Subject: robot car kit for our school programming course

Hello,

We supply schools across our region and want a four-wheel robot car kit for pupils from 11 years old. We expect to sell 2,000 a year, and the parts and packing should cost us no more than 45 euros a kit. Pupils build the car in class with screwdrivers, hex keys and glue, and should be able to see and follow all the wiring.

The course is written for the Arduino Uno R3 (68.6 x 53.3 mm, headers at 2.54 mm pitch). Its programming socket must be in reach on the finished car. Schools already own 18650 cells (18.4 x 65 mm), which must come out without tools. One set should last three hours of lessons.

The car has to:
- follow dark tape 20 mm wide on a pale floor
- find obstacles up to 2 m away anywhere in the half-circle ahead, without turning itself
- take commands from a phone and from an infrared handset, across a 6 m room
- turn round in a maze corridor 300 mm wide
- keep up at least 0.4 m/s on the level until the cells are spent
- get onto and up a 1 in 10 ramp with 0.2 kg of the pupils' own additions.

Those additions come from construction sets with 4.8 mm holes at 8 mm pitch, so please give us at least one free row of matching holes.

The cars are stored with their wires plugged in, in lockers 270 mm deep, 175 mm wide and 210 mm high. Without additions a car should weigh no more than 750 g.

Pupils will hold the wheels while the motors run, and that mustn't damage anything. The off switch must stop the wheels even with the programming lead connected. The cars are used indoors, in dry rooms at 15 to 30 °C.

Kind regards

**Design reasoning**

**1. Turning on the spot sets the drive, not the ramp**

At the brief's limits the car weighs 0.75 + 0.2 = 0.95 kg, or 2.3 N on each wheel.
- Ramp: 9.3 N x (0.10 + 0.05 for rolling) / 4 x 33.5 mm = 0.012 N m a wheel.
- Turning: the tyres slide sideways. With a grip of 0.8 each tyre can push 1.86 N. On a wheelbase of 88 and a track of 129 the drive's share is 1.86 x 44 / 78 = 1.05 N, or 0.035 N m.

A steered front axle avoids the sliding. But at 30 degrees of lock its turning radius is 88 / tan 30° = 152, so the path is already 305 across before the body's width is added. The 300 corridor rules it out, and I steer by running the two sides at different speeds.

**2. All four wheels are driven**

Two motors would be cheaper. With a free front pair, each driven tyre would then need 1.86 x 88 / 64.5 = 2.5 N to drag that pair round, more than its grip of 1.86 N. The tail would swing about the front axle instead and sweep 2 x 157.5 = 315, too wide for the corridor.

I use four TT gearmotors at 48:1, which give 200 rpm, 0.03 N m running and 0.08 N m stalled at 6 V. Through the driver about 0.06 N m is left at a stall, against the 0.035 needed. A 120:1 box would turn at 80 rpm, and on 67 wheels that is only 0.28 m/s.

The output shaft runs in the gearbox's own bores, with the wheel overhung. If two wheels carry the whole car and slide sideways, 4.7 N x 16 mm + 3.7 N x 33.5 mm on the flatted section (10.4 mm³) gives 19 MPa, against some 60 at acetal's yield. Fatigue at the sharp shoulder of the flats has still to be worked out.

**3. The motors point to the car's ends**

A gearmotor reaches 53 from its axle to the end of its motor's shaft, and the axles are only 44 from the middle. Pointing inward, front and rear motors would collide. Pointing outward, they leave the middle free for the motor driver.

Each gearbox is bolted to an aluminium block that stands on the deck. The block's deck holes are 3.1, a close fit on M3, because those two screws aim the wheel. The wheels clear the deck's edge by 2.

**4. Two open decks, 40 apart**

On one deck, driver, controller and cells would stand end to end between the gearmotors, which are 57 apart: 55 + 69 + 77 = 201. The servo and the line sensors' boards, 32 each, bring that to 265 of the locker's 270. Turning the controller crosswise saves only 15, which still leaves little room for plugs and leads. Two decks stack them and leave the wiring in view.
- The gap follows from the driver: a 10 post, a 1.6 board and a 25 heat sink make 36.6, so 3.4 remains.
- The decks are 3 plywood, 227 x 99 between the wheels. A moulded chassis would need a large tool for 2,000 a year. Laser-cut sheet needs none, which serves the cost aim.
- Six nylon posts join them. The end posts stand in ears beyond the tyres and the middle ones on tabs between them.
- Both decks have seven 4.8 holes at 8 pitch at each end. The line sensors take the lower front row; both rear rows are free.

**5. Reading the tape without scraping on the ramp**

Three reflective sensors stand at a pitch of 16, less than the tape's 20, so the tape can't slip between two of them. They reach 82 ahead of the front axle, where a 1 in 10 ramp has risen 8.1 as the wheels meet it.

Hung under the deck, the sensors' lowest points would be 7.2 above the floor and would scrape. On top of the deck, overhanging the nose, they are at 13.3. The price is a reading distance of 14.7 to the sensor's face, near the end of its range.

**6. One obstacle sensor that turns**

Fixed sensors to the front and both sides would leave gaps between them. One ultrasonic module on a micro servo covers 180 degrees. Its faces are 29 behind the nose when it looks ahead, so its 20 blind zone lies within the car's own length.

The head is four pieces of the decks' 3 sheet, joined by glued fingers. Its four wires rise in tall loops that let it turn; they peak at about 184, within the locker's 210.

**7. Cells, driver and a held wheel**

One cell gives 3.7 V, and the bridge loses about 1.9 V of that. Two in series give 7.4 V x 3.5 Ah = 26 Wh, or 3.2 h at 8 W.

The cells lie on top at the rear, in a snap-in holder. Between the decks they would sit lower, but pupils would have to unscrew a deck to change them.

The driver is an L298N with one 2 A channel a side; two stalled motors draw 1.7 A. It runs warm and needs a heat sink. Two guards protect it: current is chopped at 1.8 A, and both sides shut off when the sink's foot reaches 98 °C, until it has cooled to 92 °C. The guards' parts and the boards' screw terminals aren't in the model yet.

The programming lead feeds only the controller and the analog rows, so the main switch cuts the drives with that lead in. Up to 4.4 A flows there, which could weld the contacts of a 0.5 A slide switch. The switch therefore only works the gate of a transistor under the power board, and the transistor bears the current.

**8. Wheels that push on by hand**

Rim and tyre are moulded, since 8,000 of each a year carry their tools. One rim and one tyre serve all four corners. Small ribs in the hub crush on the shaft's flats and take up the play. Without a screw I estimate their hold at 25 N, and 3.5 N at the least, against 1.86 N sideways in a turn, or 3.7 N if two wheels carry the whole car; it is to be tested. At its least it would let a wheel slide off, so a 2.2 x 9.5 screw through the hub, 5.5 deep in the shaft's end, secures each one.

**9. Wiring a pupil can trace**

A shield on the controller gives every pin its own signal, supply and ground. Twenty-six coloured jumpers plug onto it. Two 24 holes in the upper deck pass the leads:
- front: line sensors, driver signals and servo
- rear: radio and supply.

The controller's USB socket faces left, above the tyres' tops.

**Making**
- Decks and head: laser-cut plywood, one thickness.
- Motor brackets: aluminium flat bar, sawn, milled and tapped.
- Battery posts: turned from brass hexagon bar.
- Heat sink: sawn from a finned extrusion, tapped, anodised.
- Rims and cell holder: injection moulded ABS. Sink cover: injection moulded nylon. Tyres: moulded natural rubber.
- Cell contacts: stamped phosphor bronze.
- Shield, driver, power, line and infrared boards: made for this car.
- Bought: gearmotors, servo, controller, ultrasonic and radio modules, nylon posts, jumpers, screws.

**Assembly**
1. Bolt brackets to gearmotors, then screw them to the lower deck from below.
2. Fit the driver on its posts with the two front screws, wire the motors and the supply leads to it, and fix the cover over its heat sink with the two rear screws.
3. Fit line boards, radio and the six long posts, and plug the jumpers onto driver, line boards and radio.
4. On the upper deck fit servo, infrared board with its jumpers, controller, shield and battery holder.
5. Feed the leads through, and fix the deck with six screws.
6. Glue the head, press in the ultrasonic module, and screw the head to the servo.
7. Connect the leads to shield, ultrasonic module and battery. Stretch the tyres onto the rims, and press the wheels on while backing each gearbox, and secure each with its screw. Snap in the cells.

For service, unplug the jumpers and the battery lead, free the two supply wires from the shield's screw terminal, and remove the same six screws.

**Check against the brief**
- Locker: met, 240 x 155 x about 184 in 270 x 175 x 210.
- Mass: met by estimate, 660 g of 750.
- Corridor: to be tested. The car sweeps 257 if it turns about the wheels' centre, but the cells at the rear draw the turning point back, and a shift of 22 would use up the 300. If the test shows that much, the line boards must overhang less.
- Speed: met by calculation. Spent cells leave 6.4 - 1.9 = 4.5 V, so 150 rpm and 0.53 m/s, against 0.4.
- Ramp: met, 0.012 N m of 0.03, with 5.2 clear under the sensors.
- Three hours: 3.2 h calculated with cells of 3.5 Ah, to be tested; the schools' smaller cells will give less. The target takes 3 x 8 / 7.4 = 3.24 Ah a cell before it is down to 6.4 / 2 = 3.2 V, while makers rate cells down to about 2.5 V: do theirs give that much, or would the buyer accept less time?
- Tape: to be tested, because of the reading distance. If it fails, the sensors must hang lower, within the 5.2 left on the ramp.
- Obstacles at 2 m, phone and handset at 6 m: to be tested.
- Controller: met, an Uno R3 with its socket 9 above the tyres.
- Free hole rows: met, two of seven 4.8 holes at 8.
- Wiring in view: met, no lead is enclosed.
- Tool-free cells: to be tested. Fingers reach them, but the lips overlap each by 18.4 - 17.9 = 0.5; if pupils can't pull them out, the lips must shrink.
- Off switch: met by calculation. The transistor is rated 40 A and carries 1 A under way and up to 4.4 A, which warms it with 4.4² x 0.02 = 0.4 W. The switch, rated 0.5 A, carries only the gate's 8.4 V / 10 kΩ = 0.84 mA.
- Classroom tools: missed in part. The nuts also need a small spanner, and the motor leads come ready soldered. A spanner with openings of 4, 5 and 5.5 comes in the kit; the buyer has yet to say whether it is allowed in class.
- Held wheels: to be tested. A stall draws 3.8 A, which passes through the 40 A transistor and not through the switch. The driver is guarded, to be tested: the chip is estimated to come within a few degrees of its 150 °C limit. The motors are to be tested in a long stall too, since all the power they take then heats their windings. If chip or motors get too hot, the driver must cut off a stall sooner.
- Cost: not costed, so the 45 euros aren't shown; parts and packing must be priced. Flat sheet parts, bought drives and shared wheel parts serve it.
- Dry rooms at 15 to 30 °C: not shown for driver and motors, whose stall tests must be run at 30 °C.

One weak spot I don't accept: after a long stall the heat sink can burn a finger, so the instructions say so, and a nylon cover with slots 3 wide keeps fingers off sink and chip. How warm the cover gets, and how much sooner the heat guard then trips, have to be measured.

Weak spots that stay open:
- With the full load, turning on the spot takes more than the gearmotors' running 0.03 N m, and without a break it is expected to trip the heat guard after five minutes or more with the sink open, and sooner under its cover. Unless the buyer agrees to pauses, the tyres need less grip.
- Turning on nearly spent cells has little torque to spare; how much has to be worked out at 6.4 V.
- The driver's ribbon must be dressed back, clear of the turning head. It needs a clip there, which isn't drawn yet.
- If the power transistor ever fails closed, the switch no longer stops the wheels, and the cells must be taken out. The buyer has to say whether that will do, or a second cut-off is needed.

Open points:
- Needed before release: the buyer's answers on the cells, the spanner, the pauses and the switch, and the sums, costing, changes and tests named above.

design.py (build123d, millimetres) builds the pieces and their assembly, and ends with product, the parts list, where each made piece names the folder of its shop programs. Its other words: bodies: what moves as one, the first standing still; joins: how the copies of a body hold; joints: a tree, each at 0 in the pose drawn; holds_by: the pair that keeps a setting, or hand, or load; stops: copies that meet at the end of a range; couples: gears, screws, belts and cables; rolls: how it runs on the floor; cables: drawn only; order: each copy with the way it comes from, and how far; show: about six seconds of the product at work; along: threaded on before the wire is fixed; in_place: wound, tied or threaded where it sits; yearly: how many are made in a year; spec: the ratings, loads, sizes and flows of such a product; drives: what moves each axis; tools: tool points with their payload. Part 1 of 3:

FILE: design.py
"""Four-wheel skid-steer teaching robot on two plywood decks. The nose points to -y; its own left is +x."""

import math

from build123d import *


# ---- Stock and fasteners
PLY, PCB, PITCH, MOULD_R, CUT_PLAY = 3, 1.6, 2.54, 0.5, 0.4
M3_HOLE, M2_HOLE, M3_TAP_DRILL, M2_TAP_DRILL = 3.2, 2.2, 2.5, 1.6
WASHER_T, NUT_M3_H, NUT_M25_H, NUT_M2_H = 0.5, 2.4, 2, 1.6

# ---- Axes and heights
WHEEL_D, TRACK, WHEELBASE = 67, 129, 88  # the wheels clear the decks by 2; toe, float and tilt take 1.6 of that at worst
AXLE_Z, AXLE_RISE = WHEEL_D / 2, 12
DECK_POST, BOARD_POST, BRASS_POST = 40, 10, 8
POST_AF, SLIM_POST_AF, DECK_POST_THREAD, BOARD_POST_THREAD, STUD_L = 5.5, 5, 10, 7, 6
LOWER_TOP = AXLE_Z - AXLE_RISE
LOWER_Z, UPPER_Z = LOWER_TOP - PLY, LOWER_TOP + DECK_POST
UPPER_TOP = UPPER_Z + PLY
PAN_Y = -78.5
CORNERS = {"front left": (1, -1), "front right": (-1, -1), "rear left": (1, 1), "rear right": (-1, 1)}

# ---- Decks
DECK_L, DECK_W, DECK_END_R, EAR_Y, EAR_R = 227, 99, 76, 83, 2
TAB_SPAN, TAB_W = 136, 11
POSTS = [(side * x, y) for side in (1, -1) for x, y in ((52, -88), (54, 0), (52, 88))]
ROW_Y, ROW_PITCH, ROW_COUNT, ROW_D = 102, 8, 7, 4.8
CABLE_HOLE_D, FRONT_HOLE_Y, REAR_HOLE_Y = 24, -44, 34
TIE_X, TIE_Y = 10, 63
LEAD_NOTCH, RELIEF_W = (4.4, 1.6), 3  # for the servo's lead, and under soldered pins
SPARE_HOLES = [(24.5, -26.5), (24.5, 19.5)]
UNO_SLOTS = (9, 3.5)  # how far the two holes at the socket end are drawn out
SCORE = [(34, -35), (34, 22), (-36.5, 22), (-36.5, 20), (-39, 17.5), (-39, -18.5), (-36.5, -21), (-36.5, -33.5), (-35, -35)]
SCORE_W, SCORE_DEPTH = 0.15, 0.3

# ---- Gearmotor, TT type: z is the output axis, outboard; x points to the motor
MOTOR_X = 38
BOX_W, BOX_H, BOX_NOSE, BOX_TAIL, BOX_R, BOX_WALL, BOX_SEAM = 18.8, 22.5, 11.2, 25.8, 5, 1.4, -1.1
NECK_END, NECK_W, LUG_X, LUG_L, LUG_W = 37, 17.2, 32, 2.5, 3.4
BOLT_X, BOLT_PITCH = 20.6, 17.5
CASE_SCREW = (21.3, 4.9)
SHAFT_D, SHAFT_FLATS, SHAFT_OUT, FLAT_L = 5.4, 3.7, 9, 8.2
CAN_D, CAN_FLATS, CAN_X, CAN_L, CAP_L, CAN_WALL = 20, 15, 25, 20, 5, 0.6
CAP_END = CAN_X + CAN_L + CAP_L
TAG_X, TAG_Y, TAG_Z = CAP_END - 3, 5.7, -9.5
STRAP_T, STRAP_W = 0.7, 9
MODULE, CROWN_MODULE, SHIFT, BACKLASH = 0.5, 0.4, 0.3, 0.1
STAGES = [(9, 36), (9, 36), (18, 27), (15, 30)]  # pinion and wheel, from the motor out: 48 to 1
GEAR_PIN_X, GEAR_PIN_D, GEAR_PIN_L = MODULE * sum(STAGES[1]) / 2, 2, 17.8
RUN, FLOAT = 0.08, 0.2  # play of a gear on its journal and along it
GEAR_TOP = BOX_W / 2 - BOX_WALL - FLOAT
LEVELS = (BOX_SEAM + FLOAT, 2.4, 5)  # undersides of the second, third and output wheels

# ---- Motor bracket
BRACKET_T, BRACKET_W, BRACKET_H = 5, 15, 2 * AXLE_RISE
BRACKET_PITCH, BRACKET_THREAD, BRACKET_DRILL = 9, 6.5, 8.5
BRACKET_HOLE = 3.1  # a close fit in the deck, so that the two screws aim the drive
BRACKET_X, BRACKET_Y = MOTOR_X - (BOX_W + BRACKET_T) / 2, WHEELBASE / 2 + BOLT_X

# ---- Wheel: z is its axis, outboard
RIM_R, RIM_HALF, FLANGE_Z, SEAT_R, WELL_R, RIM_WALL = 25.5, 13, 11.7, 23.8, 22.6, 1.5
SPOKES, SPOKE_BACK, SPOKE_ROOT, SPOKE_TIP, SPOKE_FILLET, SPOKE_BLEND = 5, 7.4, 10.8, 5.6, 2.5, 0.5
BOWL_R, BOWL_Z, CAP_R, DIMPLE_R, PIP_R = 8.7, 7.8, 4.4, 15, 5.6
HUB_END, HUB_R, HUB_PLAY, HUB_GRIP, HUB_RIB, HUB_RIB_PITCH = -16, 4.5, 0.25, 0.2, 0.5, 2.2
SHAFT_END = MOTOR_X + BOX_W / 2 + SHAFT_OUT - TRACK / 2
HUB_SEAT = SHAFT_END + 4  # under the head of the wheel's screw
TREAD_COUNT, TREAD_DEPTH, TYRE_WALL, BEAD_STRETCH, CROWN_ANGLE = 25, 0.8, 1.8, 0.8, 15
BLOCK_L, CHEVRON, INNER_ROW, OUTER_ROW, SEAM_W, SEAM_H = 5.3, 2.4, (1, 6), (8, 11.6), 0.4, 0.2

# ---- Servo, SG90 type: origin on its shaft, under its ears
SERVO_L, SERVO_W, SERVO_FRONT, SERVO_BELOW, SERVO_ABOVE = 22.8, 12.2, 5.9, 15.9, 6.8
SERVO_EARS, SERVO_EAR_T, SERVO_HOLES, SERVO_CAP = 32.2, 2.4, 28, 10.8
SERVO_MID = SERVO_L / 2 - SERVO_FRONT
SPLINE_D, SPLINE_TEETH, SPLINE_TOP = 4.8, 20, 14
SERVO_SCREWS = [(0, PAN_Y + SERVO_MID + end * SERVO_HOLES / 2) for end in (-1, 1)]
HORN_T, HORN_HUB_D, HORN_LONG, HORN_SHORT, HORN_SCREW_X = 1.5, 7, 17, 7.5, 12

# ---- Head: origin on the pan axis, under its base
HEAD_Z = UPPER_TOP + 12
FACE_W, FACE_H, FACE_R, FACE_BACK, BASE_REAR = 52, 34, 3, -8, 7.5
FINGER, FINGER_PITCH, FINGER_PLAY, FOOT_FINGERS, SIDE_FINGERS, FIRST_FINGER = 5, 9, 0.2, 5, 3, 9.5
CHEEK_TAB_Y, CHEEK_HEEL, KNOB_R, KNOB_OUT = 0, 3.5, 3.3, 2.4
EYE_D, EYE_PITCH, EYE_Z, EYE_L, EYE_OUT = 16, 26, 20, 12, 8
EYE_PLAY, EYE_GRIP, NIB_D, NIBS = 0.3, 0.3, 0.9, 3
SONAR_W, SONAR_H, CAN_LEGS = 45, 20, 10.4  # HC-SR04: 1 narrower than the room between the cheeks
SONAR_PINS, SONAR_MOUTH, SONAR_TAIL = 4, 8, 0.7
SONAR_Y = FACE_BACK - PLY - EYE_OUT + EYE_L
PAD_W, PAD_H, PAD_DROP, PAD_T = 9, 12, 3.5, SONAR_Y - FACE_BACK

# ---- Pin headers and jumper plugs, 2.54 pitch
PIN, PIN_HOLE, PIN_OUT, PIN_TAIL, STRIP_H, ANGLE_RISE, ANGLE_NECK = 0.64, 1, 6, 1.2, 2.5, 3.4, 1.6
PLUG_W, PLUG_L, PIN_GRIP = 2.4, 14, 0.02

# ---- Controller and shield, in the Uno R3's own coordinates
UNO_AT, UNO_Z = (30.5, 23), UPPER_TOP + BOARD_POST
UNO_OUTLINE = [(0, 0), (66, 0), (66, 2.5), (68.6, 5.1), (68.6, 37.8), (66, 40.4), (66, 51.8), (64.5, 53.3), (0, 53.3)]
UNO_HOLES = [(15.24, 50.8), (13.97, 2.54), (66.04, 7.62), (66.04, 35.56)]
UNO_SOCKETS = [((30.23, 50.8), 10), ((54.61, 50.8), 8), ((36.83, 2.54), 8), ((57.15, 2.54), 6)]  # middle and ways
SOCKET_H = 8.5
STACK_8, STACK_6 = [(54.61, 50.8), (32.77, 50.8)], [(57.15, 2.54), (39.37, 2.54)]  # middles of the shield's four plugs
SHIELD_Z = UNO_Z + PCB + SOCKET_H + STRIP_H
SHIELD_OUTLINE = [(13, -3.3), (66, -3.3), *UNO_OUTLINE[2:-1], (13, 53.3)]
DIGITAL_ROWS, ANALOG_ROWS, SELECT_AT, SHIELD_TERMINAL = [(53.7, 33), (26.6, 33)], (35, 18.5), (21, 9.8), (20, 2.2)
TERMINAL_PITCH, TERMINAL_DEPTH, TERMINAL_MOUTH = 5.08, 3.8, 3.5

# ---- Motor driver
DRIVER_W, DRIVER_L, DRIVER_Y, DRIVER_EDGE, DRIVER_Z = 43, 55, -6, 3, LOWER_TOP + BOARD_POST
DRIVER_POSTS = [(sx * (DRIVER_W / 2 - DRIVER_EDGE), DRIVER_Y + sy * (DRIVER_L / 2 - DRIVER_EDGE)) for sx, sy in CORNERS.values()]
DRIVER_HEADER, MOTOR_TERMINAL, POWER_TERMINAL = (9.5, -21.5), (17.3, -5.6), (-6.7, -29.3)
SINK_W, SINK_DEPTH, SINK_H, SINK_BASE, SINK_Y, FINS, FIN_T = 23, 15, 25, 4.5, 6, 6, 1.3
SINK_FEET, SINK_THREAD, SINK_DRILL = [(-8, SINK_BASE / 2), (8, SINK_BASE / 2)], 5.5, 7
COVER_GAP, COVER_WALL, COVER_LIFT, COVER_FOOT, COVER_SLOT, COVER_SLOT_H = 1.5, 1.5, 4, 1.5, 3, 8
BRIDGE_TAB, BRIDGE_HOLE_Z, BRIDGE_ROWS = 1.6, 18, (-9.6, -4.5)  # Multiwatt 15 package
BRIDGE_PINS = [((n - 7) * PITCH / 2, BRIDGE_ROWS[n % 2]) for n in range(15)]

# ---- Line boards, infrared board and radio
LINE_W, LINE_L, LINE_HOLE_Y, LINE_HEADER_Y, LINE_EYE_Y, LINE_SPACER = 14, 32, 8.5, 14.3, -13, 1.5
LINE_X = [2 * ROW_PITCH * n for n in (-1, 0, 1)]
LINE_Y, LINE_Z = -ROW_Y - LINE_HOLE_Y, LOWER_TOP + LINE_SPACER
REFLEX_LEGS, REFLEX_DROP, REFLEX_H = (5.5, PITCH), 3.5, 4.8  # TCRT5000L: its face stands 14.7 over the floor, and its lenses 13.3
SPARE_LEGS = 10.6  # across the four empty pads beside it
IR_W, IR_L, IR_AT, IR_HOLES, IR_HEADER_Y, IR_EYE_Y = 15, 19, (32.7, -67), [(-5.1, -7), (5.1, -7)], 6.5, -0.5
IR_SCREWS = [(IR_AT[0] + x, IR_AT[1] + y) for x, y in IR_HOLES]
RADIO_W, RADIO_L, RADIO_Y, RADIO_HEADER_Y, RADIO_H = 15.6, 33, 67, -15, 3.4
TIE_W, TIE_T = 2.5, 0.9

# ---- Battery: origin under the middle of the holder
BATTERY_Y, POWER_Z = 64, UPPER_TOP + BRASS_POST
HOLDER_Z = POWER_Z + PCB
HOLDER_L, HOLDER_W, HOLDER_H, HOLDER_WALL, HOLDER_FLOOR, DRAFT = 77, 41, 21, 1.5, 1.2, 0.6
SIDE_STEPS, SHOULDER_R = [(13.3, 7.7), (14, 11.2), (24.5, 11.2), (29.5, 15.4)], 1.8
VENT_W, VENT_H, VENT_PITCH, SLOT_H = 7.3, 4.3, 11.2, 8
END_RIB, END_RIB_W, END_BAND_W = 0.4, 3, 7.5
CELL_D, CELL_L, CELL_PITCH, CELL_Z, CRADLE_X = 18.4, 65, 19.5, 11.8, 27.3
BARRIER_X, BARRIER_T, BARRIER_H = 28.5, 1.3, 18
LIP_X, LIP_W, LIP_TIP, LIP_LAND, LIP_FOOT, LIP_WINDOW = 31, 3, 18.4, 0.4, 13, 16.3  # lip to barrier is 17.9
MARK_X, MARK_L, MARK_W, MARK_H = 31, 4.5, 1, 0.3
BRASS_AF, BRASS_AT = 4.6, [(sx * 23.5, sy * 15.5) for sx, sy in CORNERS.values()]
CONTACT_T, CONTACT_W, TAIL_W, TAIL_L, TAIL_HOLE = 0.3, 6, 1, 4, 1.3
CONTACT_BACK, CONTACT_R, CONTACT_FOLD, CONTACT_ARM, CONTACT_NOSE, CONTACT_TOE = 14, 1.2, 150, 4.5, 115, 2.1
CONTACT_X = HOLDER_L / 2 - HOLDER_WALL
CONTACTS = [(sx * (CONTACT_X - CONTACT_T / 2), sy * CELL_PITCH / 2) for sx, sy in CORNERS.values()]
SWITCH_X, SWITCH_L, SWITCH_H, SWITCH_DEPTH, SWITCH_TRAVEL, SWITCH_PITCH, SWITCH_KNOB = 12.6, 12.7, 5.5, 6, 2.5, 3, 3
SWITCH_Y = HOLDER_W / 2 - SWITCH_DEPTH / 2
TRANSISTOR_AT = (12.6, 4)
OUTLET_X, OUTLET_PITCH, OUTLET_BODY, OUTLET_W, OUTLET_H = 24.1, 2.5, (1.9, 10.4), 5.9, 4.2  # Molex Nano-Fit 105313, side entry
OUTLET_HOLE, OUTLET_PEG, OUTLET_PEG_D, OUTLET_END = 1.2, 7.2, 1.7, 16.4

ON = (Align.CENTER, Align.CENTER, Align.MIN)
UNDER = (Align.CENTER, Align.CENTER, Align.MAX)
CUT = Mode.SUBTRACT


def block(x, y, z, mode=Mode.ADD):
    """A box between two values of each of x, y and z."""
    with Locations((sum(x) / 2, sum(y) / 2, sum(z) / 2)):
        Box(abs(x[1] - x[0]), abs(y[1] - y[0]), abs(z[1] - z[0]), mode=mode)


def disc(d, z, at=(0, 0), mode=Mode.ADD):
    """An upright cylinder between two heights."""
    with Locations((*at, sum(z) / 2)):
        Cylinder(d / 2, abs(z[1] - z[0]), mode=mode)


def corners(sketch, *places):
    """A sketch's vertices at those places."""
    return [sketch.vertices().sort_by_distance(at)[0] for at in places]


def polar(r, degrees):
    return r * math.cos(math.radians(degrees)), r * math.sin(math.radians(degrees))


def on_uno(u, v):
    """Where a point of the controller lies on the car: its sockets face left."""
    return UNO_AT[0] - u, UNO_AT[1] - v


def pin_grid(at, columns, rows=1):
    """The pins of a header about its middle, column by column."""
    return [(at[0] + (c - (columns - 1) / 2) * PITCH, at[1] + (r - (rows - 1) / 2) * PITCH) for c in range(columns) for r in range(rows)]


# ======== Plywood
def deck_sketch():
    """What both decks share: outline, post holes and the two rows of holes."""
    with BuildSketch() as deck:
        with Locations((0, DECK_END_R - DECK_L / 2)):
            Circle(DECK_END_R)
        split(bisect_by=Plane.XZ.offset(EAR_Y))
        fillet(deck.vertices().group_by(Axis.Y)[-1], EAR_R)
        mirror(about=Plane.XZ)
        Rectangle(DECK_W, 2 * EAR_Y)
        SlotOverall(TAB_SPAN, TAB_W)
        with Locations(*POSTS):
            Circle(M3_HOLE / 2, mode=CUT)
        with GridLocations(ROW_PITCH, 2 * ROW_Y, ROW_COUNT, 2):
            Circle(ROW_D / 2, mode=CUT)
    return deck.sketch


def bracket_screws():
    return [(side * BRACKET_X, end * BRACKET_Y + k * BRACKET_PITCH / 2) for side, end in CORNERS.values() for k in (-1, 1)]


def make_lower_deck():
    with BuildPart() as deck:
        extrude(deck_sketch(), PLY)
        with Locations(*bracket_screws()):
            Hole(BRACKET_HOLE / 2)
        with Locations(*DRIVER_POSTS):
            Hole(M3_HOLE / 2)
        with GridLocations(2 * TIE_X, 2 * TIE_Y, 2, 2):
            Hole(M3_HOLE / 2)
        with BuildSketch(), Locations((0, RADIO_Y + RADIO_HEADER_Y)):  # room for the radio's solder joints
            SlotCenterToCenter(5 * PITCH, RELIEF_W)
        extrude(amount=PLY, mode=CUT)
    return deck.part


def make_upper_deck():
    with BuildPart() as deck:
        extrude(deck_sketch(), PLY)
        with BuildSketch():
            with Locations((0, FRONT_HOLE_Y), (0, REAR_HOLE_Y)):
                Circle(CABLE_HOLE_D / 2)
            with Locations((0, PAN_Y + SERVO_MID)):
                Rectangle(SERVO_W + CUT_PLAY, SERVO_L + CUT_PLAY)
            with Locations((0, PAN_Y - SERVO_FRONT - CUT_PLAY / 2)):  # lets the servo's lead pass as it drops in; its ear covers this
                Rectangle(*LEAD_NOTCH, align=(Align.CENTER, Align.MAX))
            with Locations(*((IR_AT[0], IR_AT[1] + y) for y in (IR_HEADER_Y, IR_EYE_Y))):  # room for the infrared board's solder joints
                SlotCenterToCenter(2 * PITCH, RELIEF_W)
            with Locations(*SERVO_SCREWS, *IR_SCREWS):
                Circle(M2_HOLE / 2)
            with Locations(*SPARE_HOLES, *(on_uno(*hole) for hole in UNO_HOLES[2:]), *((x, BATTERY_Y + y) for x, y in BRASS_AT)):
                Circle(M3_HOLE / 2)
            for hole, length in zip(UNO_HOLES, UNO_SLOTS):
                x, y = on_uno(*hole)
                with Locations((x, y + math.copysign(length / 2, y))):
                    SlotCenterToCenter(length, M3_HOLE, rotation=90)
        extrude(amount=PLY, mode=CUT)
        with BuildSketch(Plane.XY.offset(PLY)):  # the line that shows the builder where the controller goes
            line = Polygon(*SCORE, align=None, mode=Mode.PRIVATE)
            offset(line, SCORE_W / 2, kind=Kind.INTERSECTION)
            add(offset(line, -SCORE_W / 2, kind=Kind.INTERSECTION, mode=Mode.PRIVATE), mode=CUT)
        extrude(amount=-SCORE_DEPTH, mode=CUT)
    return deck.part


def side_fingers():
    return [FIRST_FINGER + n * FINGER_PITCH for n in range(SIDE_FINGERS)]


def make_head_face():
    with BuildPart() as face:
        with BuildSketch() as plate:
            Rectangle(FACE_W, FACE_H, align=(Align.CENTER, Align.MIN))
            fillet(plate.vertices().group_by(Axis.Y)[-1], FACE_R)
            with GridLocations(FINGER_PITCH, 0, FOOT_FINGERS, 1):
                Rectangle(FINGER + FINGER_PLAY, 2 * PLY, mode=CUT)
            with Locations(*((side * FACE_W / 2, z) for side in (-1, 1) for z in side_fingers())):
                Rectangle(2 * PLY, FINGER + FINGER_PLAY, mode=CUT)
            with Locations((-EYE_PITCH / 2, EYE_Z), (EYE_PITCH / 2, EYE_Z)):  # HC-SR04 cans, gripped by nibs that crush
                Circle((EYE_D + EYE_PLAY) / 2, mode=CUT)
                with PolarLocations((EYE_D - EYE_GRIP + NIB_D) / 2, NIBS, 90):
                    Circle(NIB_D / 2)
        extrude(amount=PLY)
    return face.part


def make_head_cheek():
    """x runs rearward and y up. A round key on the top finger holds the face, and one under the tab the base."""
    top, front = side_fingers()[-1], FACE_BACK - PLY
    with BuildPart() as cheek:
        with BuildSketch():
            Polygon((FACE_BACK, PLY), (CHEEK_HEEL, PLY), (FACE_BACK + 1, top + FINGER / 2), (FACE_BACK, top + FINGER / 2), align=None)
            with Locations(*((FACE_BACK - PLY / 2, z) for z in side_fingers())):
                Rectangle(PLY, FINGER)
            with Locations((FACE_BACK, top)):  # the keys' necks have play for a thick sheet
                Rectangle(PLY + FINGER_PLAY, FINGER, align=(Align.MAX, Align.CENTER))
            with Locations((CHEEK_TAB_Y, PLY)):
                Rectangle(FINGER, PLY + FINGER_PLAY, align=(Align.CENTER, Align.MAX))
            with BuildLine():
                key = ThreePointArc((front - FINGER_PLAY, top + KNOB_R), (front - KNOB_OUT, top), (front - FINGER_PLAY, top - KNOB_R))
                Line(key @ 1, key @ 0)
            make_face()
            with BuildLine():
                key = ThreePointArc((CHEEK_TAB_Y - KNOB_R, -FINGER_PLAY), (CHEEK_TAB_Y, -KNOB_R / 2), (CHEEK_TAB_Y + KNOB_R, -FINGER_PLAY))
                Line(key @ 1, key @ 0)
            make_face()
        extrude(amount=PLY)
    return cheek.part


def make_head_base():
    with BuildPart() as base:
        with BuildSketch() as plate:
            with Locations((0, FACE_BACK)):
                Rectangle(FACE_W, BASE_REAR - FACE_BACK, align=(Align.CENTER, Align.MIN))
            fillet(plate.vertices().group_by(Axis.Y)[-1], FACE_R)
            with Locations((0, FACE_BACK - PLY / 2)), GridLocations(FINGER_PITCH, 0, FOOT_FINGERS, 1):
                Rectangle(FINGER, PLY)
            with Locations((-FACE_W / 2, CHEEK_TAB_Y), (FACE_W / 2, CHEEK_TAB_Y)):
                Rectangle(2 * PLY, FINGER + FINGER_PLAY, mode=CUT)
            Circle((HORN_HUB_D + CUT_PLAY) / 2, mode=CUT)
            with GridLocations(2 * HORN_SCREW_X, 0, 2, 1):
                Circle(1.2, mode=CUT)
        extrude(amount=PLY)
    return base.part


# ======== Bracket, posts and heat sink
def make_motor_bracket():
    with BuildPart() as bracket:
        Box(BRACKET_T, BRACKET_W, BRACKET_H, align=ON)
        with Locations(Plane.YZ), Locations((0, AXLE_RISE - BOLT_PITCH / 2), (0, AXLE_RISE + BOLT_PITCH / 2)):
            Hole(M3_HOLE / 2)
        for y in (-BRACKET_PITCH / 2, BRACKET_PITCH / 2):  # M3 from under the deck
            disc(3, (0, BRACKET_THREAD), (0, y), CUT)
            disc(M3_TAP_DRILL, (0, BRACKET_DRILL), (0, y), CUT)
    return bracket.part


def hex_post(across, length, thread):
    """A hexagon post with an M3 thread in each end."""
    with BuildPart() as post:
        with BuildSketch():
            RegularPolygon(across / 2, 6, major_radius=False)
        extrude(amount=length)
        disc(3, (0, thread), mode=CUT)
        disc(3, (length - thread, length), mode=CUT)
    return post.part


def stud_post(d, across):
    """A thread in its top, and a stud that passes through the deck."""
    with BuildPart() as post:
        with BuildSketch():
            RegularPolygon(across / 2, 6, major_radius=False)
        extrude(amount=BOARD_POST)
        disc(d, (-STUD_L, 0))
        disc(d, (BOARD_POST - BOARD_POST_THREAD, BOARD_POST), mode=CUT)
    return post.part


def make_brass_post():
    return hex_post(BRASS_AF, BRASS_POST, BRASS_POST / 2)


def sink_section():
    """The extrusion's outline: a base toward -y, and fins."""
    step = (SINK_W - FIN_T) / (FINS - 1)
    points = [(-SINK_W / 2, 0), (SINK_W / 2, 0)]
    for n in range(FINS):
        x = SINK_W / 2 - n * step
        points += [(x, SINK_BASE)] * (n > 0) + [(x, SINK_DEPTH), (x - FIN_T, SINK_DEPTH)] + [(x - FIN_T, SINK_BASE)] * (n < FINS - 1)
    return points


def make_heat_sink():
    with BuildPart() as sink:
        with BuildSketch():
            Polygon(*sink_section(), align=None)
        extrude(amount=SINK_H)
        with Locations(Plane.XZ), Locations((0, BRIDGE_HOLE_Z)):  # M3 for the chip's tab
            Hole(1.5, SINK_BASE)
        for at in SINK_FEET:  # M2 from under the board
            disc(2, (0, SINK_THREAD), at, CUT)
            disc(M2_TAP_DRILL, (0, SINK_DRILL), at, CUT)
    return sink.part


def make_sink_cover():
    """A slotted wall round heat sink and chip, as high as the sink; y = 0 is the sink's face. Its two feet lie under the driver's rear screws,
    and air enters under its edge. The upper deck is too close above it for a finger."""
    inner, post_x, post_y = SINK_W / 2 + COVER_GAP, DRIVER_POSTS[2][0], DRIVER_POSTS[2][1] - SINK_Y
    with BuildPart() as cover:
        for gap, mode in ((COVER_GAP + COVER_WALL, Mode.ADD), (COVER_GAP, CUT)):
            for width, y in ((SINK_W, (0, SINK_DEPTH)), (20, (BRIDGE_ROWS[0], SINK_BASE))):
                with BuildSketch(Plane.XY.offset(COVER_LIFT)), Locations((0, sum(y) / 2)):
                    RectangleRounded(width + 2 * gap, y[1] - y[0] + 2 * gap, gap - 1)
                extrude(amount=SINK_H - COVER_LIFT, taper=DRAFT, mode=mode)
        for plane, places in ((Plane.XZ, (-6, 0, 6)), (Plane.YZ, (-7, 1, 7))):  # slots open to an edge, so that the mould needs no slides
            with BuildSketch(plane):
                with Locations(*((at, COVER_LIFT) for at in places)):
                    Trapezoid(COVER_SLOT, COVER_SLOT_H, 88, align=(Align.CENTER, Align.MIN))
                with Locations(*((at, SINK_H) for at in places)):
                    Trapezoid(COVER_SLOT, COVER_SLOT_H, 88, rotation=180, align=(Align.CENTER, Align.MIN))
            extrude(amount=SINK_W, both=True, mode=CUT)
        for way in (-1, 1):
            block((way * inner, way * (inner + COVER_WALL)), (post_y - 3, post_y + 3), (0, COVER_LIFT))
            block((way * inner, way * (post_x + 2.7)), (post_y - 3, post_y + 3), (0, COVER_FOOT))
            disc(M3_HOLE, (0, COVER_FOOT), (way * post_x, post_y), CUT)
    return cover.part


# ======== Wheel
def flatted(d, flats):
    """A circle with two flats, parallel to x."""
    with BuildSketch() as section:
        Circle(d / 2)
        Rectangle(d, flats, mode=Mode.INTERSECT)
    return section.sketch


def star(inset=0.0):
    """The five tapered spokes, seen along the axle."""
    points = []
    for n in range(SPOKES):
        turn = 360 * n / SPOKES
        tip = [Vector(SEAT_R - 0.6 - 2 * inset, way * (SPOKE_TIP / 2 - inset * 0.7)).rotate(Axis.Z, turn) for way in (-1, 1)]
        points += [*tip, Vector(*polar(SPOKE_ROOT - 1.2 * inset, turn + 180 / SPOKES))]
    with BuildSketch() as spokes:
        Polygon(*points, align=None)
        fillet([v for v in spokes.vertices() if Vector(v).length < SPOKE_ROOT + 0.1], SPOKE_FILLET + inset)
    return spokes.sketch


def spoke_dome(drop=0.0):
    """The solid under the spokes' slightly crowned faces."""
    with BuildPart() as dome:
        with BuildSketch(Plane.XZ):
            with BuildLine():
                crown = RadiusArc((BOWL_R + drop, RIM_HALF - 0.6 - drop), (SEAT_R, RIM_HALF - 2.4 - drop), 90)
                Polyline(crown @ 1, (SEAT_R, SPOKE_BACK), (BOWL_R - 1.8 + 1.3 * drop, SPOKE_BACK), crown @ 0)
            make_face()
        revolve()
    return dome.part


def make_rim():
    bore = WELL_R - RIM_WALL
    with BuildPart() as spokes:
        extrude(Plane.XY.offset(SPOKE_BACK) * star(), RIM_HALF - SPOKE_BACK, taper=2)
        add(spoke_dome(), mode=Mode.INTERSECT)
        crown = spokes.faces().sort_by(Axis.Z)[-1]
        fillet([edge for edge in crown.edges() if math.hypot(edge.center().X, edge.center().Y) < SEAT_R - 2], SPOKE_BLEND)
    with BuildPart() as hollows:  # the spokes are channels, open to the back
        extrude(Plane.XY.offset(SPOKE_BACK) * star(RIM_WALL), RIM_HALF - SPOKE_BACK, taper=2)
        add(spoke_dome(RIM_WALL + 0.1), mode=Mode.INTERSECT)
    with BuildPart() as rim:
        with BuildSketch(Plane.XZ) as barrel:  # two flanges, two bead seats and a well
            outside = [(RIM_R, RIM_HALF), (RIM_R, FLANGE_Z + 0.1), (SEAT_R, FLANGE_Z), (SEAT_R, 8), (WELL_R, 6)]
            inside = [(SEAT_R - 1.3, -RIM_HALF), (SEAT_R - RIM_WALL, -8.6), (bore + 0.2, -6.6), (bore, SPOKE_BACK), (SEAT_R - RIM_WALL, SPOKE_BACK + 1.2)]
            lip = [(SEAT_R - 1.1, RIM_HALF - 0.5), (RIM_R - 1.3, RIM_HALF - 0.5), (RIM_R - 1.1, RIM_HALF)]
            Polygon(*outside, *((r, -z) for r, z in outside[::-1]), *inside, *lip, align=None)
            fillet(corners(barrel, (SEAT_R, FLANGE_Z), (SEAT_R, -FLANGE_Z)), MOULD_R)
            fillet(corners(barrel, (WELL_R, 6), (WELL_R, -6), inside[1]), 2)
            fillet(corners(barrel, lip[0]), SPOKE_BLEND)
        revolve()
        add(spokes.part)
        add(hollows.part, mode=CUT)
        with BuildSketch(Plane.XZ) as middle:  # the bowl's floor, its cap and the hub
            floor = BOWL_Z - RIM_WALL
            Polygon((0, HUB_END), (HUB_R, HUB_END), (HUB_R + 0.3, floor), (BOWL_R - 0.9, floor), (BOWL_R, SPOKE_BACK), (BOWL_R - 1, BOWL_Z),
                    (CAP_R + 0.2, BOWL_Z), (CAP_R, BOWL_Z + 1.8), (0, BOWL_Z + 1.8), align=None)
            fillet(corners(middle, (HUB_R + 0.3, floor), (CAP_R + 0.2, BOWL_Z), (CAP_R, BOWL_Z + 1.8)), MOULD_R)
        revolve()
        with Locations((0, 0, BOWL_Z)), PolarLocations(PIP_R, SPOKES, 180 / SPOKES):
            Cone(0.55, 0.4, 0.5, align=ON)
        with Locations((0, 0, RIM_HALF - 1.4)), PolarLocations(DIMPLE_R, SPOKES):
            Cone(0.5, 0.9, 1, align=ON, mode=CUT)
        # Socket for the TT gearmotor's shaft, 5.4 with flats of 3.7; its floor stops on the shaft's end
        extrude(Plane.XY.offset(HUB_END) * flatted(SHAFT_D + HUB_PLAY, SHAFT_FLATS + HUB_PLAY), SHAFT_END - HUB_END, taper=DRAFT, mode=CUT)
        with BuildSketch(Plane.XY.offset(HUB_END)):  # pointed ribs: four crush on the flats, and two steady the round ends
            with GridLocations(HUB_RIB_PITCH, SHAFT_FLATS - HUB_GRIP + 2 * HUB_RIB, 2, 2):
                RegularPolygon(HUB_RIB, 4)
            with GridLocations(SHAFT_D + 2 * HUB_RIB, 0, 2, 1):
                RegularPolygon(HUB_RIB, 4)
        extrude(amount=SHAFT_END - HUB_END)
        extrude(Plane.XY.offset(HUB_END) * flatted(SHAFT_D + 0.6, SHAFT_FLATS + 0.6), 0.6, taper=35, mode=CUT)
        disc(2.4, (SHAFT_END, HUB_SEAT), mode=CUT)
        with Locations((0, 0, HUB_SEAT)):  # the way in for the wheel's screw
            Cone(2.4, 2.6, BOWL_Z + 2 - HUB_SEAT, align=ON, mode=CUT)
    return rim.part


def tyre_ring(crown, wall, foot):
    """A full ring with a spherical crown of that radius; then (r, z) where the shoulder ends, and down to the bead."""
    with BuildPart() as ring:
        with BuildSketch(Plane.XZ):
            with BuildLine():
                tread = CenterArc((0, 0), crown, -CROWN_ANGLE, 2 * CROWN_ANGLE)
                for way in (1, -1):
                    side = [(r, way * z) for r, z in (wall, *foot)]
                    TangentArc(tread @ (way > 0), side[0], tangent=(tread % (way > 0)) * way)
                    Polyline(*side)
                Line(foot[-1], (foot[-1][0], -foot[-1][1]))
            make_face()
        revolve()
    return ring.part


def make_tyre():
    r, bead, half = WHEEL_D / 2, SEAT_R - BEAD_STRETCH, RIM_HALF - 0.1
    base, inner = r - TREAD_DEPTH, r - TREAD_DEPTH - TYRE_WALL
    with BuildPart() as blocks:  # one pitch of the tread: a chevron between two shoulder blocks
        with BuildSketch(Plane.YZ.offset(RIM_R + 3)):
            ahead, behind = (BLOCK_L + CHEVRON) / 2, (BLOCK_L - CHEVRON) / 2
            Polygon((-ahead, INNER_ROW[0]), (behind, INNER_ROW[0]), (ahead, INNER_ROW[1]), (-behind, INNER_ROW[1]), align=None)
            with Locations((CHEVRON / 2, OUTER_ROW[0])):
                Rectangle(BLOCK_L, OUTER_ROW[1] - OUTER_ROW[0], align=(Align.CENTER, Align.MIN))
            mirror(about=Plane.XZ)
        extrude(amount=r - RIM_R)
        add(tyre_ring(r, (r - 4.6, half), [(bead, half)]), mode=Mode.INTERSECT)
    with BuildPart() as tyre:
        add(tyre_ring(base, (base - 4.6, half), [(RIM_R + 0.2, half - 0.3), (RIM_R + 0.1, FLANGE_Z), (bead, FLANGE_Z)]))
        with PolarLocations(0, TREAD_COUNT):
            add(blocks.part)
        disc(2 * (base + SEAM_H), (-SEAM_W / 2, SEAM_W / 2))  # the seam round its crown
        disc(2 * bead, (-SEAM_W, SEAM_W), mode=CUT)
        hollow = [(RIM_R + 1, half - TYRE_WALL - 0.3), (bead + 1.2, FLANGE_Z - 2.3), (bead - 1, FLANGE_Z - 2.3)]
        add(tyre_ring(inner, (inner - 3, half - TYRE_WALL), hollow), mode=CUT)
    return tyre.part


# ======== Gearmotor: one bought unit
def spur(teeth, module, shift):
    """Involute teeth, 20 degrees, with a tooth on +x."""
    pitch, pressure = module * teeth / 2, math.radians(20)
    base, tip, root = pitch * math.cos(pressure), pitch + module * (0.85 + shift), pitch - module * (1.15 - shift)
    involute = lambda angle: math.tan(angle) - angle
    thick = module * (math.pi / 2 + 2 * shift * math.tan(pressure)) - BACKLASH / 2
    half = lambda r: math.degrees(thick / 2 / pitch + involute(pressure) - involute(math.acos(min(base / r, 1))))
    radii = (root, (max(root, base) + tip) / 2 - 0.1 * module, tip)
    edges = []
    for n in range(teeth):
        turn = 360 * n / teeth
        rising, falling = ([polar(r, turn + way * half(r)) for r in radii] for way in (-1, 1))
        edges += [Edge.make_three_point_arc(*rising), Edge.make_line(rising[2], falling[2]), Edge.make_three_point_arc(*falling[::-1]),
                  Edge.make_line(falling[0], polar(root, turn + 360 / teeth - half(root)))]
    return Face(Wire(edges))


def teeth_between(teeth, shift, z):
    extrude(Plane.XY.offset(z[0]) * spur(teeth, MODULE, shift), z[1] - z[0])


def along_motor(d, x, flats=None, mode=Mode.ADD):
    """A round or flatted length on the motor's axis."""
    extrude(Plane.YZ.offset(x[0]) * flatted(d, flats or 2 * d), x[1] - x[0], mode=mode)


def gearbox_half(keep):
    inner = BOX_W / 2 - BOX_WALL
    with BuildPart() as box:
        with BuildSketch() as plan:
            with Locations((-BOX_NOSE, 0)):
                Rectangle(BOX_NOSE + BOX_TAIL, BOX_H, align=(Align.MIN, Align.CENTER))
            fillet(plan.vertices().group_by(Axis.X)[0], BOX_R)
        extrude(amount=BOX_W / 2, both=True)
        along_motor(BOX_H - 0.1, (BOX_TAIL, NECK_END), NECK_W)
        block((-BOX_NOSE - 5, -BOX_NOSE), (-2.5, 2.5), (BOX_SEAM - 1.3, BOX_SEAM + 1.3))
        disc(2.8, (-inner, inner), (-BOX_NOSE - 2.6, 0), CUT)
        disc(4, (BOX_W / 2, BOX_W / 2 + 1.8), (GEAR_PIN_X, 0))
        for way in (-1, 1):  # hooks for the strap
            block((LUG_X - LUG_L / 2, LUG_X + LUG_L / 2), (-LUG_W / 2, LUG_W / 2), (way * NECK_W / 2, way * (NECK_W / 2 + 2.2)))
            block((LUG_X - LUG_L, LUG_X), (-LUG_W / 2, LUG_W / 2), (way * (NECK_W / 2 + 1.2), way * (NECK_W / 2 + 2.2)))
        with BuildSketch():  # the gears' room
            with Locations((4.3, 0)):
                RectangleRounded(2 * (4.3 + BOX_NOSE - BOX_WALL), BOX_H - 2 * BOX_WALL, BOX_R - BOX_WALL)
            with Locations((CASE_SCREW[0], BOLT_PITCH / 2), (CASE_SCREW[0], -BOLT_PITCH / 2)):
                Rectangle(5.6, 12, mode=CUT)
            with Locations((CAN_X - BOX_WALL, 0)):
                Rectangle(8, 5.5, align=(Align.MAX, Align.CENTER))
        extrude(amount=inner, both=True, mode=CUT)
        disc(SHAFT_D + 1.3, (-inner, BOX_SEAM))
        along_motor(CAN_D, (CAN_X, NECK_END), CAN_FLATS, CUT)
        along_motor(6.1, (CAN_X - BOX_WALL, CAN_X), mode=CUT)
        disc(SHAFT_D + RUN, (-BOX_W, BOX_W), mode=CUT)
        disc(GEAR_PIN_D, (-GEAR_PIN_L / 2, GEAR_PIN_L / 2), (GEAR_PIN_X, 0), CUT)
        for way in (-1, 1):
            disc(3.1, (-BOX_W, BOX_W), (BOLT_X, way * BOLT_PITCH / 2), CUT)
            disc(3.6, (-BOX_W, -inner + 1), (CASE_SCREW[0], way * CASE_SCREW[1]), CUT)
            disc(2, (-BOX_W, 4), (CASE_SCREW[0], way * CASE_SCREW[1]), CUT)
        split(bisect_by=Plane.XY.offset(BOX_SEAM), keep=keep)
    return box.part


def make_case_screw():
    with BuildPart() as screw:
        disc(3.4, (0, 1.4))
        disc(2, (-10, 0))
        for turn in (0, 90):
            with Locations((0, 0, 1.4)):
                Box(2, 0.5, 1.6, rotation=(0, 0, turn), mode=CUT)
    return screw.part


def make_gear_pin():
    with BuildPart() as pin:
        Cylinder(GEAR_PIN_D / 2, GEAR_PIN_L)
    return pin.part


def make_output_shaft():
    tip = BOX_W / 2 + SHAFT_OUT
    with BuildPart() as shaft:
        disc(SHAFT_D, (-tip, tip))
        chamfer(shaft.edges().filter_by(GeomType.CIRCLE), 0.3)
        teeth_between(STAGES[3][1], -SHIFT, (LEVELS[2], GEAR_TOP))
        for way in (-1, 1):
            for flat in (-1, 1):
                block((-SHAFT_D, SHAFT_D), (flat * SHAFT_FLATS / 2, flat * SHAFT_D), (way * (tip - FLAT_L), way * tip), CUT)
            disc(1.9, (way * tip, way * (tip - 6)), mode=CUT)
    return shaft.part


def make_third_gear():
    with BuildPart() as gear:
        teeth_between(STAGES[2][1], -SHIFT, (LEVELS[1], LEVELS[2] - FLOAT))
        teeth_between(STAGES[3][0], SHIFT, (LEVELS[2] - FLOAT, GEAR_TOP))
        Hole((GEAR_PIN_D + RUN) / 2)
    return gear.part


def make_second_gear():
    with BuildPart() as gear:
        teeth_between(STAGES[1][1], -SHIFT, (LEVELS[0], LEVELS[1] - 0.6))
        teeth_between(STAGES[2][0], SHIFT, (LEVELS[1] - 0.6, LEVELS[2] - FLOAT))
        Hole((SHAFT_D + RUN) / 2)
    return gear.part


def make_crown_gear():
    pinion, crown = (CROWN_MODULE * teeth / 2 for teeth in STAGES[0])
    root, tip = -pinion - CROWN_MODULE * (1.15 + SHIFT), -pinion + CROWN_MODULE * (0.85 - SHIFT)
    half = lambda z: CROWN_MODULE * math.pi / 4 - BACKLASH / 2 - (z + pinion + CROWN_MODULE * SHIFT) * math.tan(math.radians(20))
    with BuildPart() as tooth:
        with BuildSketch(Plane.YZ.offset(crown - 0.5)):
            Polygon((-half(root), root), (half(root), root), (half(tip), tip), (-half(tip), tip), align=None)
        extrude(amount=0.95)
    with BuildPart() as gear:
        disc(2 * crown + 1, (root - 1.5, root))
        disc(4, (-GEAR_TOP, root))
        teeth_between(STAGES[1][0], SHIFT, (root, LEVELS[1] - FLOAT))
        with PolarLocations(0, STAGES[0][1]):
            add(tooth.part)
        Hole((GEAR_PIN_D + RUN) / 2)
    return gear.part


def make_motor_pinion():
    start = GEAR_PIN_X + CROWN_MODULE * STAGES[0][1] / 2 - 1
    with BuildPart() as pinion:
        extrude(Plane((start, 0, 0), x_dir=(0, 0, 1), z_dir=(1, 0, 0)) * spur(STAGES[0][0], CROWN_MODULE, SHIFT), 4.5)
        along_motor(2, (start, CAN_X), mode=CUT)
    return pinion.part


def make_motor_shaft():
    with BuildPart() as shaft:
        along_motor(2, (CAN_X - 7.5, CAP_END + 3.3))
    return shaft.part


def make_armature():
    """Three wound poles and the commutator"""
    with BuildPart() as armature:
        with BuildSketch(Plane.YZ.offset(CAN_X + 5)):
            Circle(6.5)
            with PolarLocations(6, 3):
                SlotOverall(6, 1.6, mode=CUT)
        extrude(amount=10)
        along_motor(9, (CAN_X + 2.5, CAN_X + 5))
        along_motor(9, (CAN_X + 15, CAN_X + 17.5))
        along_motor(3.6, (CAN_X + CAN_WALL + FLOAT, CAP_END - 1 - FLOAT))
        along_motor(2, (CAN_X, CAP_END), mode=CUT)
    return armature.part


def make_motor_can():
    with BuildPart() as can:
        along_motor(CAN_D, (CAN_X, CAN_X + CAN_L), CAN_FLATS)
        along_motor(6, (CAN_X - 1.6, CAN_X))
        along_motor(CAN_D - 2 * CAN_WALL, (CAN_X + CAN_WALL, CAN_X + CAN_L), CAN_FLATS - 2 * CAN_WALL, CUT)
        along_motor(2 + RUN / 2, (CAN_X - 2, CAN_X + 2), mode=CUT)
    return can.part


def make_magnets():
    with BuildPart() as magnets:
        along_motor(CAN_D - 2 * CAN_WALL, (CAN_X + 3.5, CAN_X + 16.5), 11)
        along_motor(13.8, (CAN_X, CAP_END), mode=CUT)
    return magnets.part


def make_brushes():
    """Two leaves that lie on the commutator; their outer ends are the solder tags."""
    with BuildPart() as brushes:
        with BuildSketch(Plane.YZ.offset(TAG_X - 0.75)):
            leaf = [(TAG_Y - 0.15, TAG_Z), (TAG_Y - 0.15, -4.5), (1.8, -1.5), (1.8, 2)]
            Polygon(*leaf, *((y + 0.3, z) for y, z in leaf[::-1]), align=None)
            mirror(about=Plane.YZ)
        extrude(amount=1.5)
    return brushes.part


def make_brush_cap():
    with BuildPart() as cap:
        along_motor(CAN_D, (CAP_END - CAP_L, CAP_END), CAN_FLATS)
        fillet(cap.faces().sort_by(Axis.X)[-1].edges(), 1)
        along_motor(9.6, (CAP_END, CAP_END + 2))
        along_motor(CAN_D - 3, (CAP_END - CAP_L, CAP_END - 1), CAN_FLATS - 3, CUT)
        along_motor(2 + RUN / 2, (CAP_END - 2, CAP_END + 2), mode=CUT)
        block((CAP_END + 1, CAP_END + 2), (-2.8, 2.8), (-3.5, -2.5), CUT)
        for way in (-1, 1):  # notches for the can's tabs
            block((CAP_END - CAP_L + 1, CAP_END), (way * (CAN_D / 2 - 0.9), way * CAN_D), (-1.3, 1.3), CUT)
        add(make_brushes(), mode=CUT)
    return cap.part


def make_motor_strap():
    start, outer = LUG_X - 3.6, NECK_W / 2 + STRAP_T
    with BuildPart() as strap:
        with BuildSketch(Plane.XZ):
            with Locations((CAP_END + STRAP_T, 0)):
                RectangleRounded(40, 2 * outer, 2, align=(Align.MAX, Align.CENTER))
            with Locations((CAP_END, 0)):
                RectangleRounded(40, NECK_W, 2 - STRAP_T, align=(Align.MAX, Align.CENTER), mode=CUT)
            split(bisect_by=Plane.YZ.offset(start))
        extrude(amount=STRAP_W / 2, both=True)
        with BuildSketch(Plane.YZ.offset(CAP_END)):
            Ellipse(7.6, NECK_W / 2)
        extrude(amount=STRAP_T)
        with BuildSketch(Plane.YZ.offset(CAP_END)):
            Ellipse(4.9, 5.9)
        extrude(amount=STRAP_T, mode=CUT)
        block((LUG_X - LUG_L / 2, LUG_X + 3.5), (-LUG_W / 2 - 0.4, LUG_W / 2 + 0.4), (-BOX_W, BOX_W), CUT)
    return strap.part


# ======== Servo
def spline():
    with BuildSketch() as section:
        Polygon(*(polar(SPLINE_D / 2 - 0.2 * (n % 2), 180 * n / SPLINE_TEETH) for n in range(2 * SPLINE_TEETH)), align=None)
    return section.sketch


def make_servo_case():
    with BuildPart() as case:
        with BuildSketch(Plane.XY.offset(-SERVO_BELOW)), Locations((0, SERVO_MID)):
            RectangleRounded(SERVO_W, SERVO_L, 0.8)
        extrude(amount=SERVO_BELOW + SERVO_ABOVE)
        with BuildSketch(), Locations((0, SERVO_MID)):
            RectangleRounded(SERVO_W, SERVO_EARS, 0.8)
            with GridLocations(0, SERVO_HOLES, 1, 2):
                Circle(M2_HOLE / 2, mode=CUT)
            with GridLocations(0, SERVO_EARS, 1, 2):
                Rectangle(1.1, SERVO_EARS - SERVO_HOLES, mode=CUT)
        extrude(amount=SERVO_EAR_T)
        disc(2 * SERVO_FRONT - 0.2, (SERVO_ABOVE, SERVO_CAP))
        disc(5.6, (SERVO_ABOVE, SERVO_CAP), (0, 6))
        for z in (-SERVO_BELOW + 4, SERVO_EAR_T + 0.6):  # seams of the three case parts
            with BuildSketch(Plane.XY.offset(z)), Locations((0, SERVO_MID)):
                Rectangle(SERVO_W + 1, SERVO_L + 1)
                RectangleRounded(SERVO_W - 0.4, SERVO_L - 0.4, 0.6, mode=CUT)
            extrude(amount=0.25, mode=CUT)
        disc(SPLINE_D + RUN, (SERVO_ABOVE - 2, SERVO_CAP), mode=CUT)
        disc(9.5, (SERVO_ABOVE, SERVO_CAP - 1), mode=CUT)
    return case.part


def make_servo_output():
    with BuildPart() as output:
        disc(SPLINE_D, (SERVO_ABOVE - 1.9, SERVO_CAP + 0.3))
        disc(9, (SERVO_ABOVE + 0.1, SERVO_CAP - 1.1))
        extrude(Plane.XY.offset(SERVO_CAP + 0.3) * spline(), SPLINE_TOP - SERVO_CAP - 0.3)
        disc(2, (SPLINE_TOP - 5, SPLINE_TOP), mode=CUT)
    return output.part


def make_servo_horn():
    """z = 0 is the underside of its arms."""
    seat = UPPER_TOP + SPLINE_TOP - HEAD_Z - PLY
    with BuildPart() as horn:
        with BuildSketch():
            arm = [(HORN_LONG - 2, 2), (0, HORN_HUB_D / 2 - 0.2), (2 - HORN_LONG, 2)]
            Polygon(*arm, *((-x, -y) for x, y in arm), align=None)
            with GridLocations(2 * HORN_LONG - 4, 0, 2, 1):
                Circle(2)
            SlotOverall(2 * HORN_SHORT, 4, rotation=90)
            with GridLocations(2 * HORN_SCREW_X, 0, 2, 1):
                Circle(0.85, mode=CUT)
            with Locations(*((way * x, 0) for way in (-1, 1) for x in (6, 9, 15)), (0, -5.7), (0, 5.7)):
                Circle(0.5, mode=CUT)
        extrude(amount=HORN_T)
        disc(HORN_HUB_D, (seat - 2.7, HORN_T))
        extrude(Plane.XY.offset(seat) * spline(), -2.7, mode=CUT)
        disc(4.6, (0, HORN_T), mode=CUT)
        Hole(M2_HOLE / 2)
    return horn.part


# ======== Ultrasonic module HC-SR04: the cans point to -z, the parts lie on top
def make_sonar_board():
    with BuildPart() as board:
        Box(SONAR_W, SONAR_H, PCB, align=ON)
        with Locations(*pin_grid((0, SONAR_PINS), 4)):
            Hole(PIN_HOLE / 2)
        with GridLocations(EYE_PITCH, CAN_LEGS, 2, 2):
            Hole(PIN_HOLE / 2)
        with GridLocations(SONAR_W - 4, SONAR_H - 4, 2, 2):
            Hole(0.9)
    return board.part


def make_sonar_cans():
    with BuildPart() as cans:
        with GridLocations(EYE_PITCH, 0, 2, 1):
            Cylinder(EYE_D / 2, EYE_L, align=UNDER)
        fillet(cans.edges().group_by(Axis.Z)[0], 0.5)
        for x in (-EYE_PITCH / 2, EYE_PITCH / 2):
            disc(EYE_D - 3.2, (-EYE_L, 2 - EYE_L), (x, 0), CUT)
        with GridLocations(EYE_PITCH, CAN_LEGS, 2, 2):
            Cylinder(PIN_HOLE / 2, PCB + 3, align=ON)
    return cans.part


def make_sonar_mesh():
    with BuildPart() as mesh:
        disc(EYE_D - 3.2, (0.6 - EYE_L, 2 - EYE_L))
        wires = [(x, y) for x in range(-5, 6) for y in range(-5, 6) if math.hypot(x, y) < 5.8]
        with Locations(*((x, y, 0.6 - EYE_L) for x, y in wires)):
            Box(0.6, 0.6, 0.6, mode=CUT)
    return mesh.part


def make_sonar_chips():
    with BuildPart() as chips:
        with Locations((-EYE_PITCH / 2, 0, PCB), (0, -3, PCB), (EYE_PITCH / 2, 0, PCB)):
            Box(4, 8.7, 1.5, align=ON)
    return chips.part

def make_sonar_pins():
    """Four pins that turn upward close to the board, so that a screwdriver passes behind their plugs to the spline screw."""
    level = PCB + PITCH / 2
    with BuildPart() as pins:
        for x, y in pin_grid((0, SONAR_PINS), 4):
            block((x - PIN / 2, x + PIN / 2), (y - PIN / 2, y + PIN / 2), (-SONAR_TAIL, level + PIN / 2))
            block((x - PIN / 2, x + PIN / 2), (y, SONAR_MOUTH + PIN_OUT), (level - PIN / 2, level + PIN / 2))
    return pins.part


def make_sonar_strip():
    with BuildPart() as strip:
        block((-2 * PITCH, 2 * PITCH), (SONAR_MOUTH - STRIP_H, SONAR_MOUTH), (PCB, PCB + PITCH))
        add(make_sonar_pins(), mode=CUT)
    return strip.part


def make_sonar_pad():
    """Foam tape between the cans: the board stops on it, and it holds the board to the face"""
    with BuildPart() as pad, Locations((0, -PAD_DROP)):
        Box(PAD_W, PAD_H, PAD_T, align=UNDER)
    return pad.part


# ======== Headers and plugs
def header_strip(columns, rows=1):
    with BuildPart() as strip:
        Box(columns * PITCH, rows * PITCH, STRIP_H, align=ON)
        with Locations(*pin_grid((0, 0), columns, rows)):
            Box(PIN, PIN, STRIP_H, align=ON, mode=CUT)
    return strip.part


def header_pins(columns, rows=1):
    with BuildPart() as pins:
        with Locations(*((x, y, -PCB - PIN_TAIL) for x, y in pin_grid((0, 0), columns, rows))):
            Box(PIN, PIN, PCB + PIN_TAIL + STRIP_H + PIN_OUT, align=ON)
    return pins.part


def angle_pins(columns):
    """Pins that rise through their strip and turn toward +y."""
    with BuildPart() as pins:
        for x, _ in pin_grid((0, 0), columns):
            block((x - PIN / 2, x + PIN / 2), (-PIN / 2, PIN / 2), (-PCB - PIN_TAIL, ANGLE_RISE + PIN / 2))
            block((x - PIN / 2, x + PIN / 2), (0, ANGLE_NECK + PIN_OUT), (ANGLE_RISE - PIN / 2, ANGLE_RISE + PIN / 2))
    return pins.part


def plug(ways=1):
    """A jumper's housing, its mouth at z = 0."""
    with BuildPart() as housing:
        Box(PLUG_W, PLUG_W + (ways - 1) * PITCH, PLUG_L, align=ON)
        for y, _ in pin_grid((0, 0), ways):
            with Locations((0, y)):
                Box(PIN - PIN_GRIP, PIN - PIN_GRIP, PIN_OUT + 0.5, align=ON, mode=CUT)
            block((PLUG_W / 2 - 0.4, PLUG_W / 2), (y - 0.6, y + 0.6), (4, 6.5), CUT)
    return housing.part


def make_select_cap():
    with BuildPart() as cap:
        Box(2 * PITCH, PLUG_W, PIN_OUT, align=ON)
        with Locations(*pin_grid((0, 0), 2)):
            Box(PIN - PIN_GRIP, PIN - PIN_GRIP, PIN_OUT, align=ON, mode=CUT)
    return cap.part


# ======== Controller: a bought Uno R3
def make_uno_board():
    with BuildPart() as board:
        with BuildSketch():
            Polygon(*UNO_OUTLINE, align=None)
            with Locations(*UNO_HOLES):
                Circle(M3_HOLE / 2, mode=CUT)
        extrude(amount=PCB)
    return board.part


def make_uno_sockets():
    """Its black parts, on z = 0: sockets, barrel jack, processor, serial chip, regulator and fuse."""
    with BuildPart() as parts:
        for at, ways in UNO_SOCKETS:
            with Locations(at):
                Box(ways * PITCH, PITCH, SOCKET_H, align=ON)
            with Locations(*((u, v, SOCKET_H) for u, v in pin_grid(at, ways))):
                Box(PIN - PIN_GRIP, PIN - PIN_GRIP, PIN_OUT + 0.5, align=UNDER, mode=CUT)
        block((-1.8, 1.7), (3.2, 12.2), (0, 11))
        block((1.7, 12), (3.4, 12), (0, 6.5))
        with Locations(Plane.YZ.offset(1.7)), Locations((7.7, 6.5)):
            Cylinder(4.2, 10.3, align=ON)
        with Locations(Plane.YZ.offset(-1.8)), Locations((7.7, 6.5)):  # 5.5 x 2.1 barrel socket
            Cylinder(3.15, 9.5, align=ON, mode=CUT)
            with Locations((0, 0, 1.5)):
                Cylinder(1, 8, align=ON)
        block((28.6, 64.4), (11.4, 21.4), (0, 3.5))
        block((29, 64), (13, 19.8), (3.5, 7.3))
        block((17.5, 22.5), (32, 37), (0, 1))
        block((6.7, 10.2), (13.6, 20), (0, 1.6))
        block((2, 5.2), (23.5, 28), (0, 1))
        block((7.8, 9.2), (24.5, 27.4), (0, 1))
        block((62.4, 67.4), (24.1, 31.7), (0, STRIP_H))
    return parts.part


def make_uno_metal():
    """Its bright parts: USB-B socket, reset switch, crystal, capacitors, programming pins and the sockets' tails."""
    with BuildPart() as parts:
        block((-6.3, 9.9), (31.6, 43.6), (0, 10.9))
        with BuildSketch(Plane.YZ.offset(-6.3)), Locations((37.6, 5.8)):  # USB-B mouth, 8.45 x 7.78
            Rectangle(8.45, 7.78)
            Rectangle(5.6, 3.2, mode=CUT)
        extrude(amount=8.5, mode=CUT)
        block((3, 9), (46, 52), (0, 2.8))
        block((3.8, 6.7), (15, 18.6), (0, 0.4))
        with BuildSketch(), Locations((18.5, 26)):
            SlotOverall(11, 4.5)
        extrude(amount=3.5)
        for u in (18.2, 25.2):
            disc(6.3, (0, 5.5), (u, 9.2))
        with Locations(*((u, v, STRIP_H) for u, v in pin_grid((64.9, 27.9), 2, 3))):
            Box(PIN, PIN, PIN_OUT, align=ON)
        with Locations(*((u, v, -PCB) for socket in UNO_SOCKETS for u, v in pin_grid(*socket))):
            Box(PIN, PIN, PIN_TAIL, align=UNDER)
    return parts.part


def make_uno_button():
    with BuildPart() as button:
        disc(3.2, (2.8, 4), (6, 49))
    return button.part


# ======== Circuit boards, bare
def bare_board(outline, holes):
    """outline: its corners; holes: {diameter: places}."""
    with BuildPart() as board:
        with BuildSketch():
            Polygon(*outline, align=None)
            for d, places in holes.items():
                with Locations(*places):
                    Circle(d / 2, mode=CUT)
        extrude(amount=PCB)
    return board.part


def oblong(w, l, y=0):
    return [(-w / 2, y - l / 2), (w / 2, y - l / 2), (w / 2, y + l / 2), (-w / 2, y + l / 2)]


def reflex_pins(across=REFLEX_LEGS[0]):
    return [(sx * across / 2, sy * REFLEX_LEGS[1] / 2) for sx, sy in CORNERS.values()]


def switch_pins():
    return [(SWITCH_X + n * SWITCH_PITCH, SWITCH_Y - 1) for n in (-1, 0, 1)]


def outlet_pins(ahead=0):
    return [(OUTLET_X + ahead, way * OUTLET_PITCH / 2) for way in (1, -1)]


def on_sink(places):
    """Where points measured from the heat sink's face lie on the driver board."""
    return [(x, SINK_Y + y) for x, y in places]


def make_shield():
    headers = [*((at, 8, 1) for at in STACK_8), *((at, 6, 1) for at in STACK_6), *((at, 8, 3) for at in DIGITAL_ROWS), (ANALOG_ROWS, 6, 3), (SELECT_AT, 2, 1)]
    return bare_board(SHIELD_OUTLINE, {M3_HOLE: UNO_HOLES[2:], PIN_HOLE: [pin for header in headers for pin in pin_grid(*header)]})


def make_driver_board():
    return bare_board(oblong(DRIVER_W, DRIVER_L, DRIVER_Y), {M3_HOLE: DRIVER_POSTS, M2_HOLE: on_sink(SINK_FEET), PIN_HOLE: pin_grid(DRIVER_HEADER, 6) + on_sink(BRIDGE_PINS)})
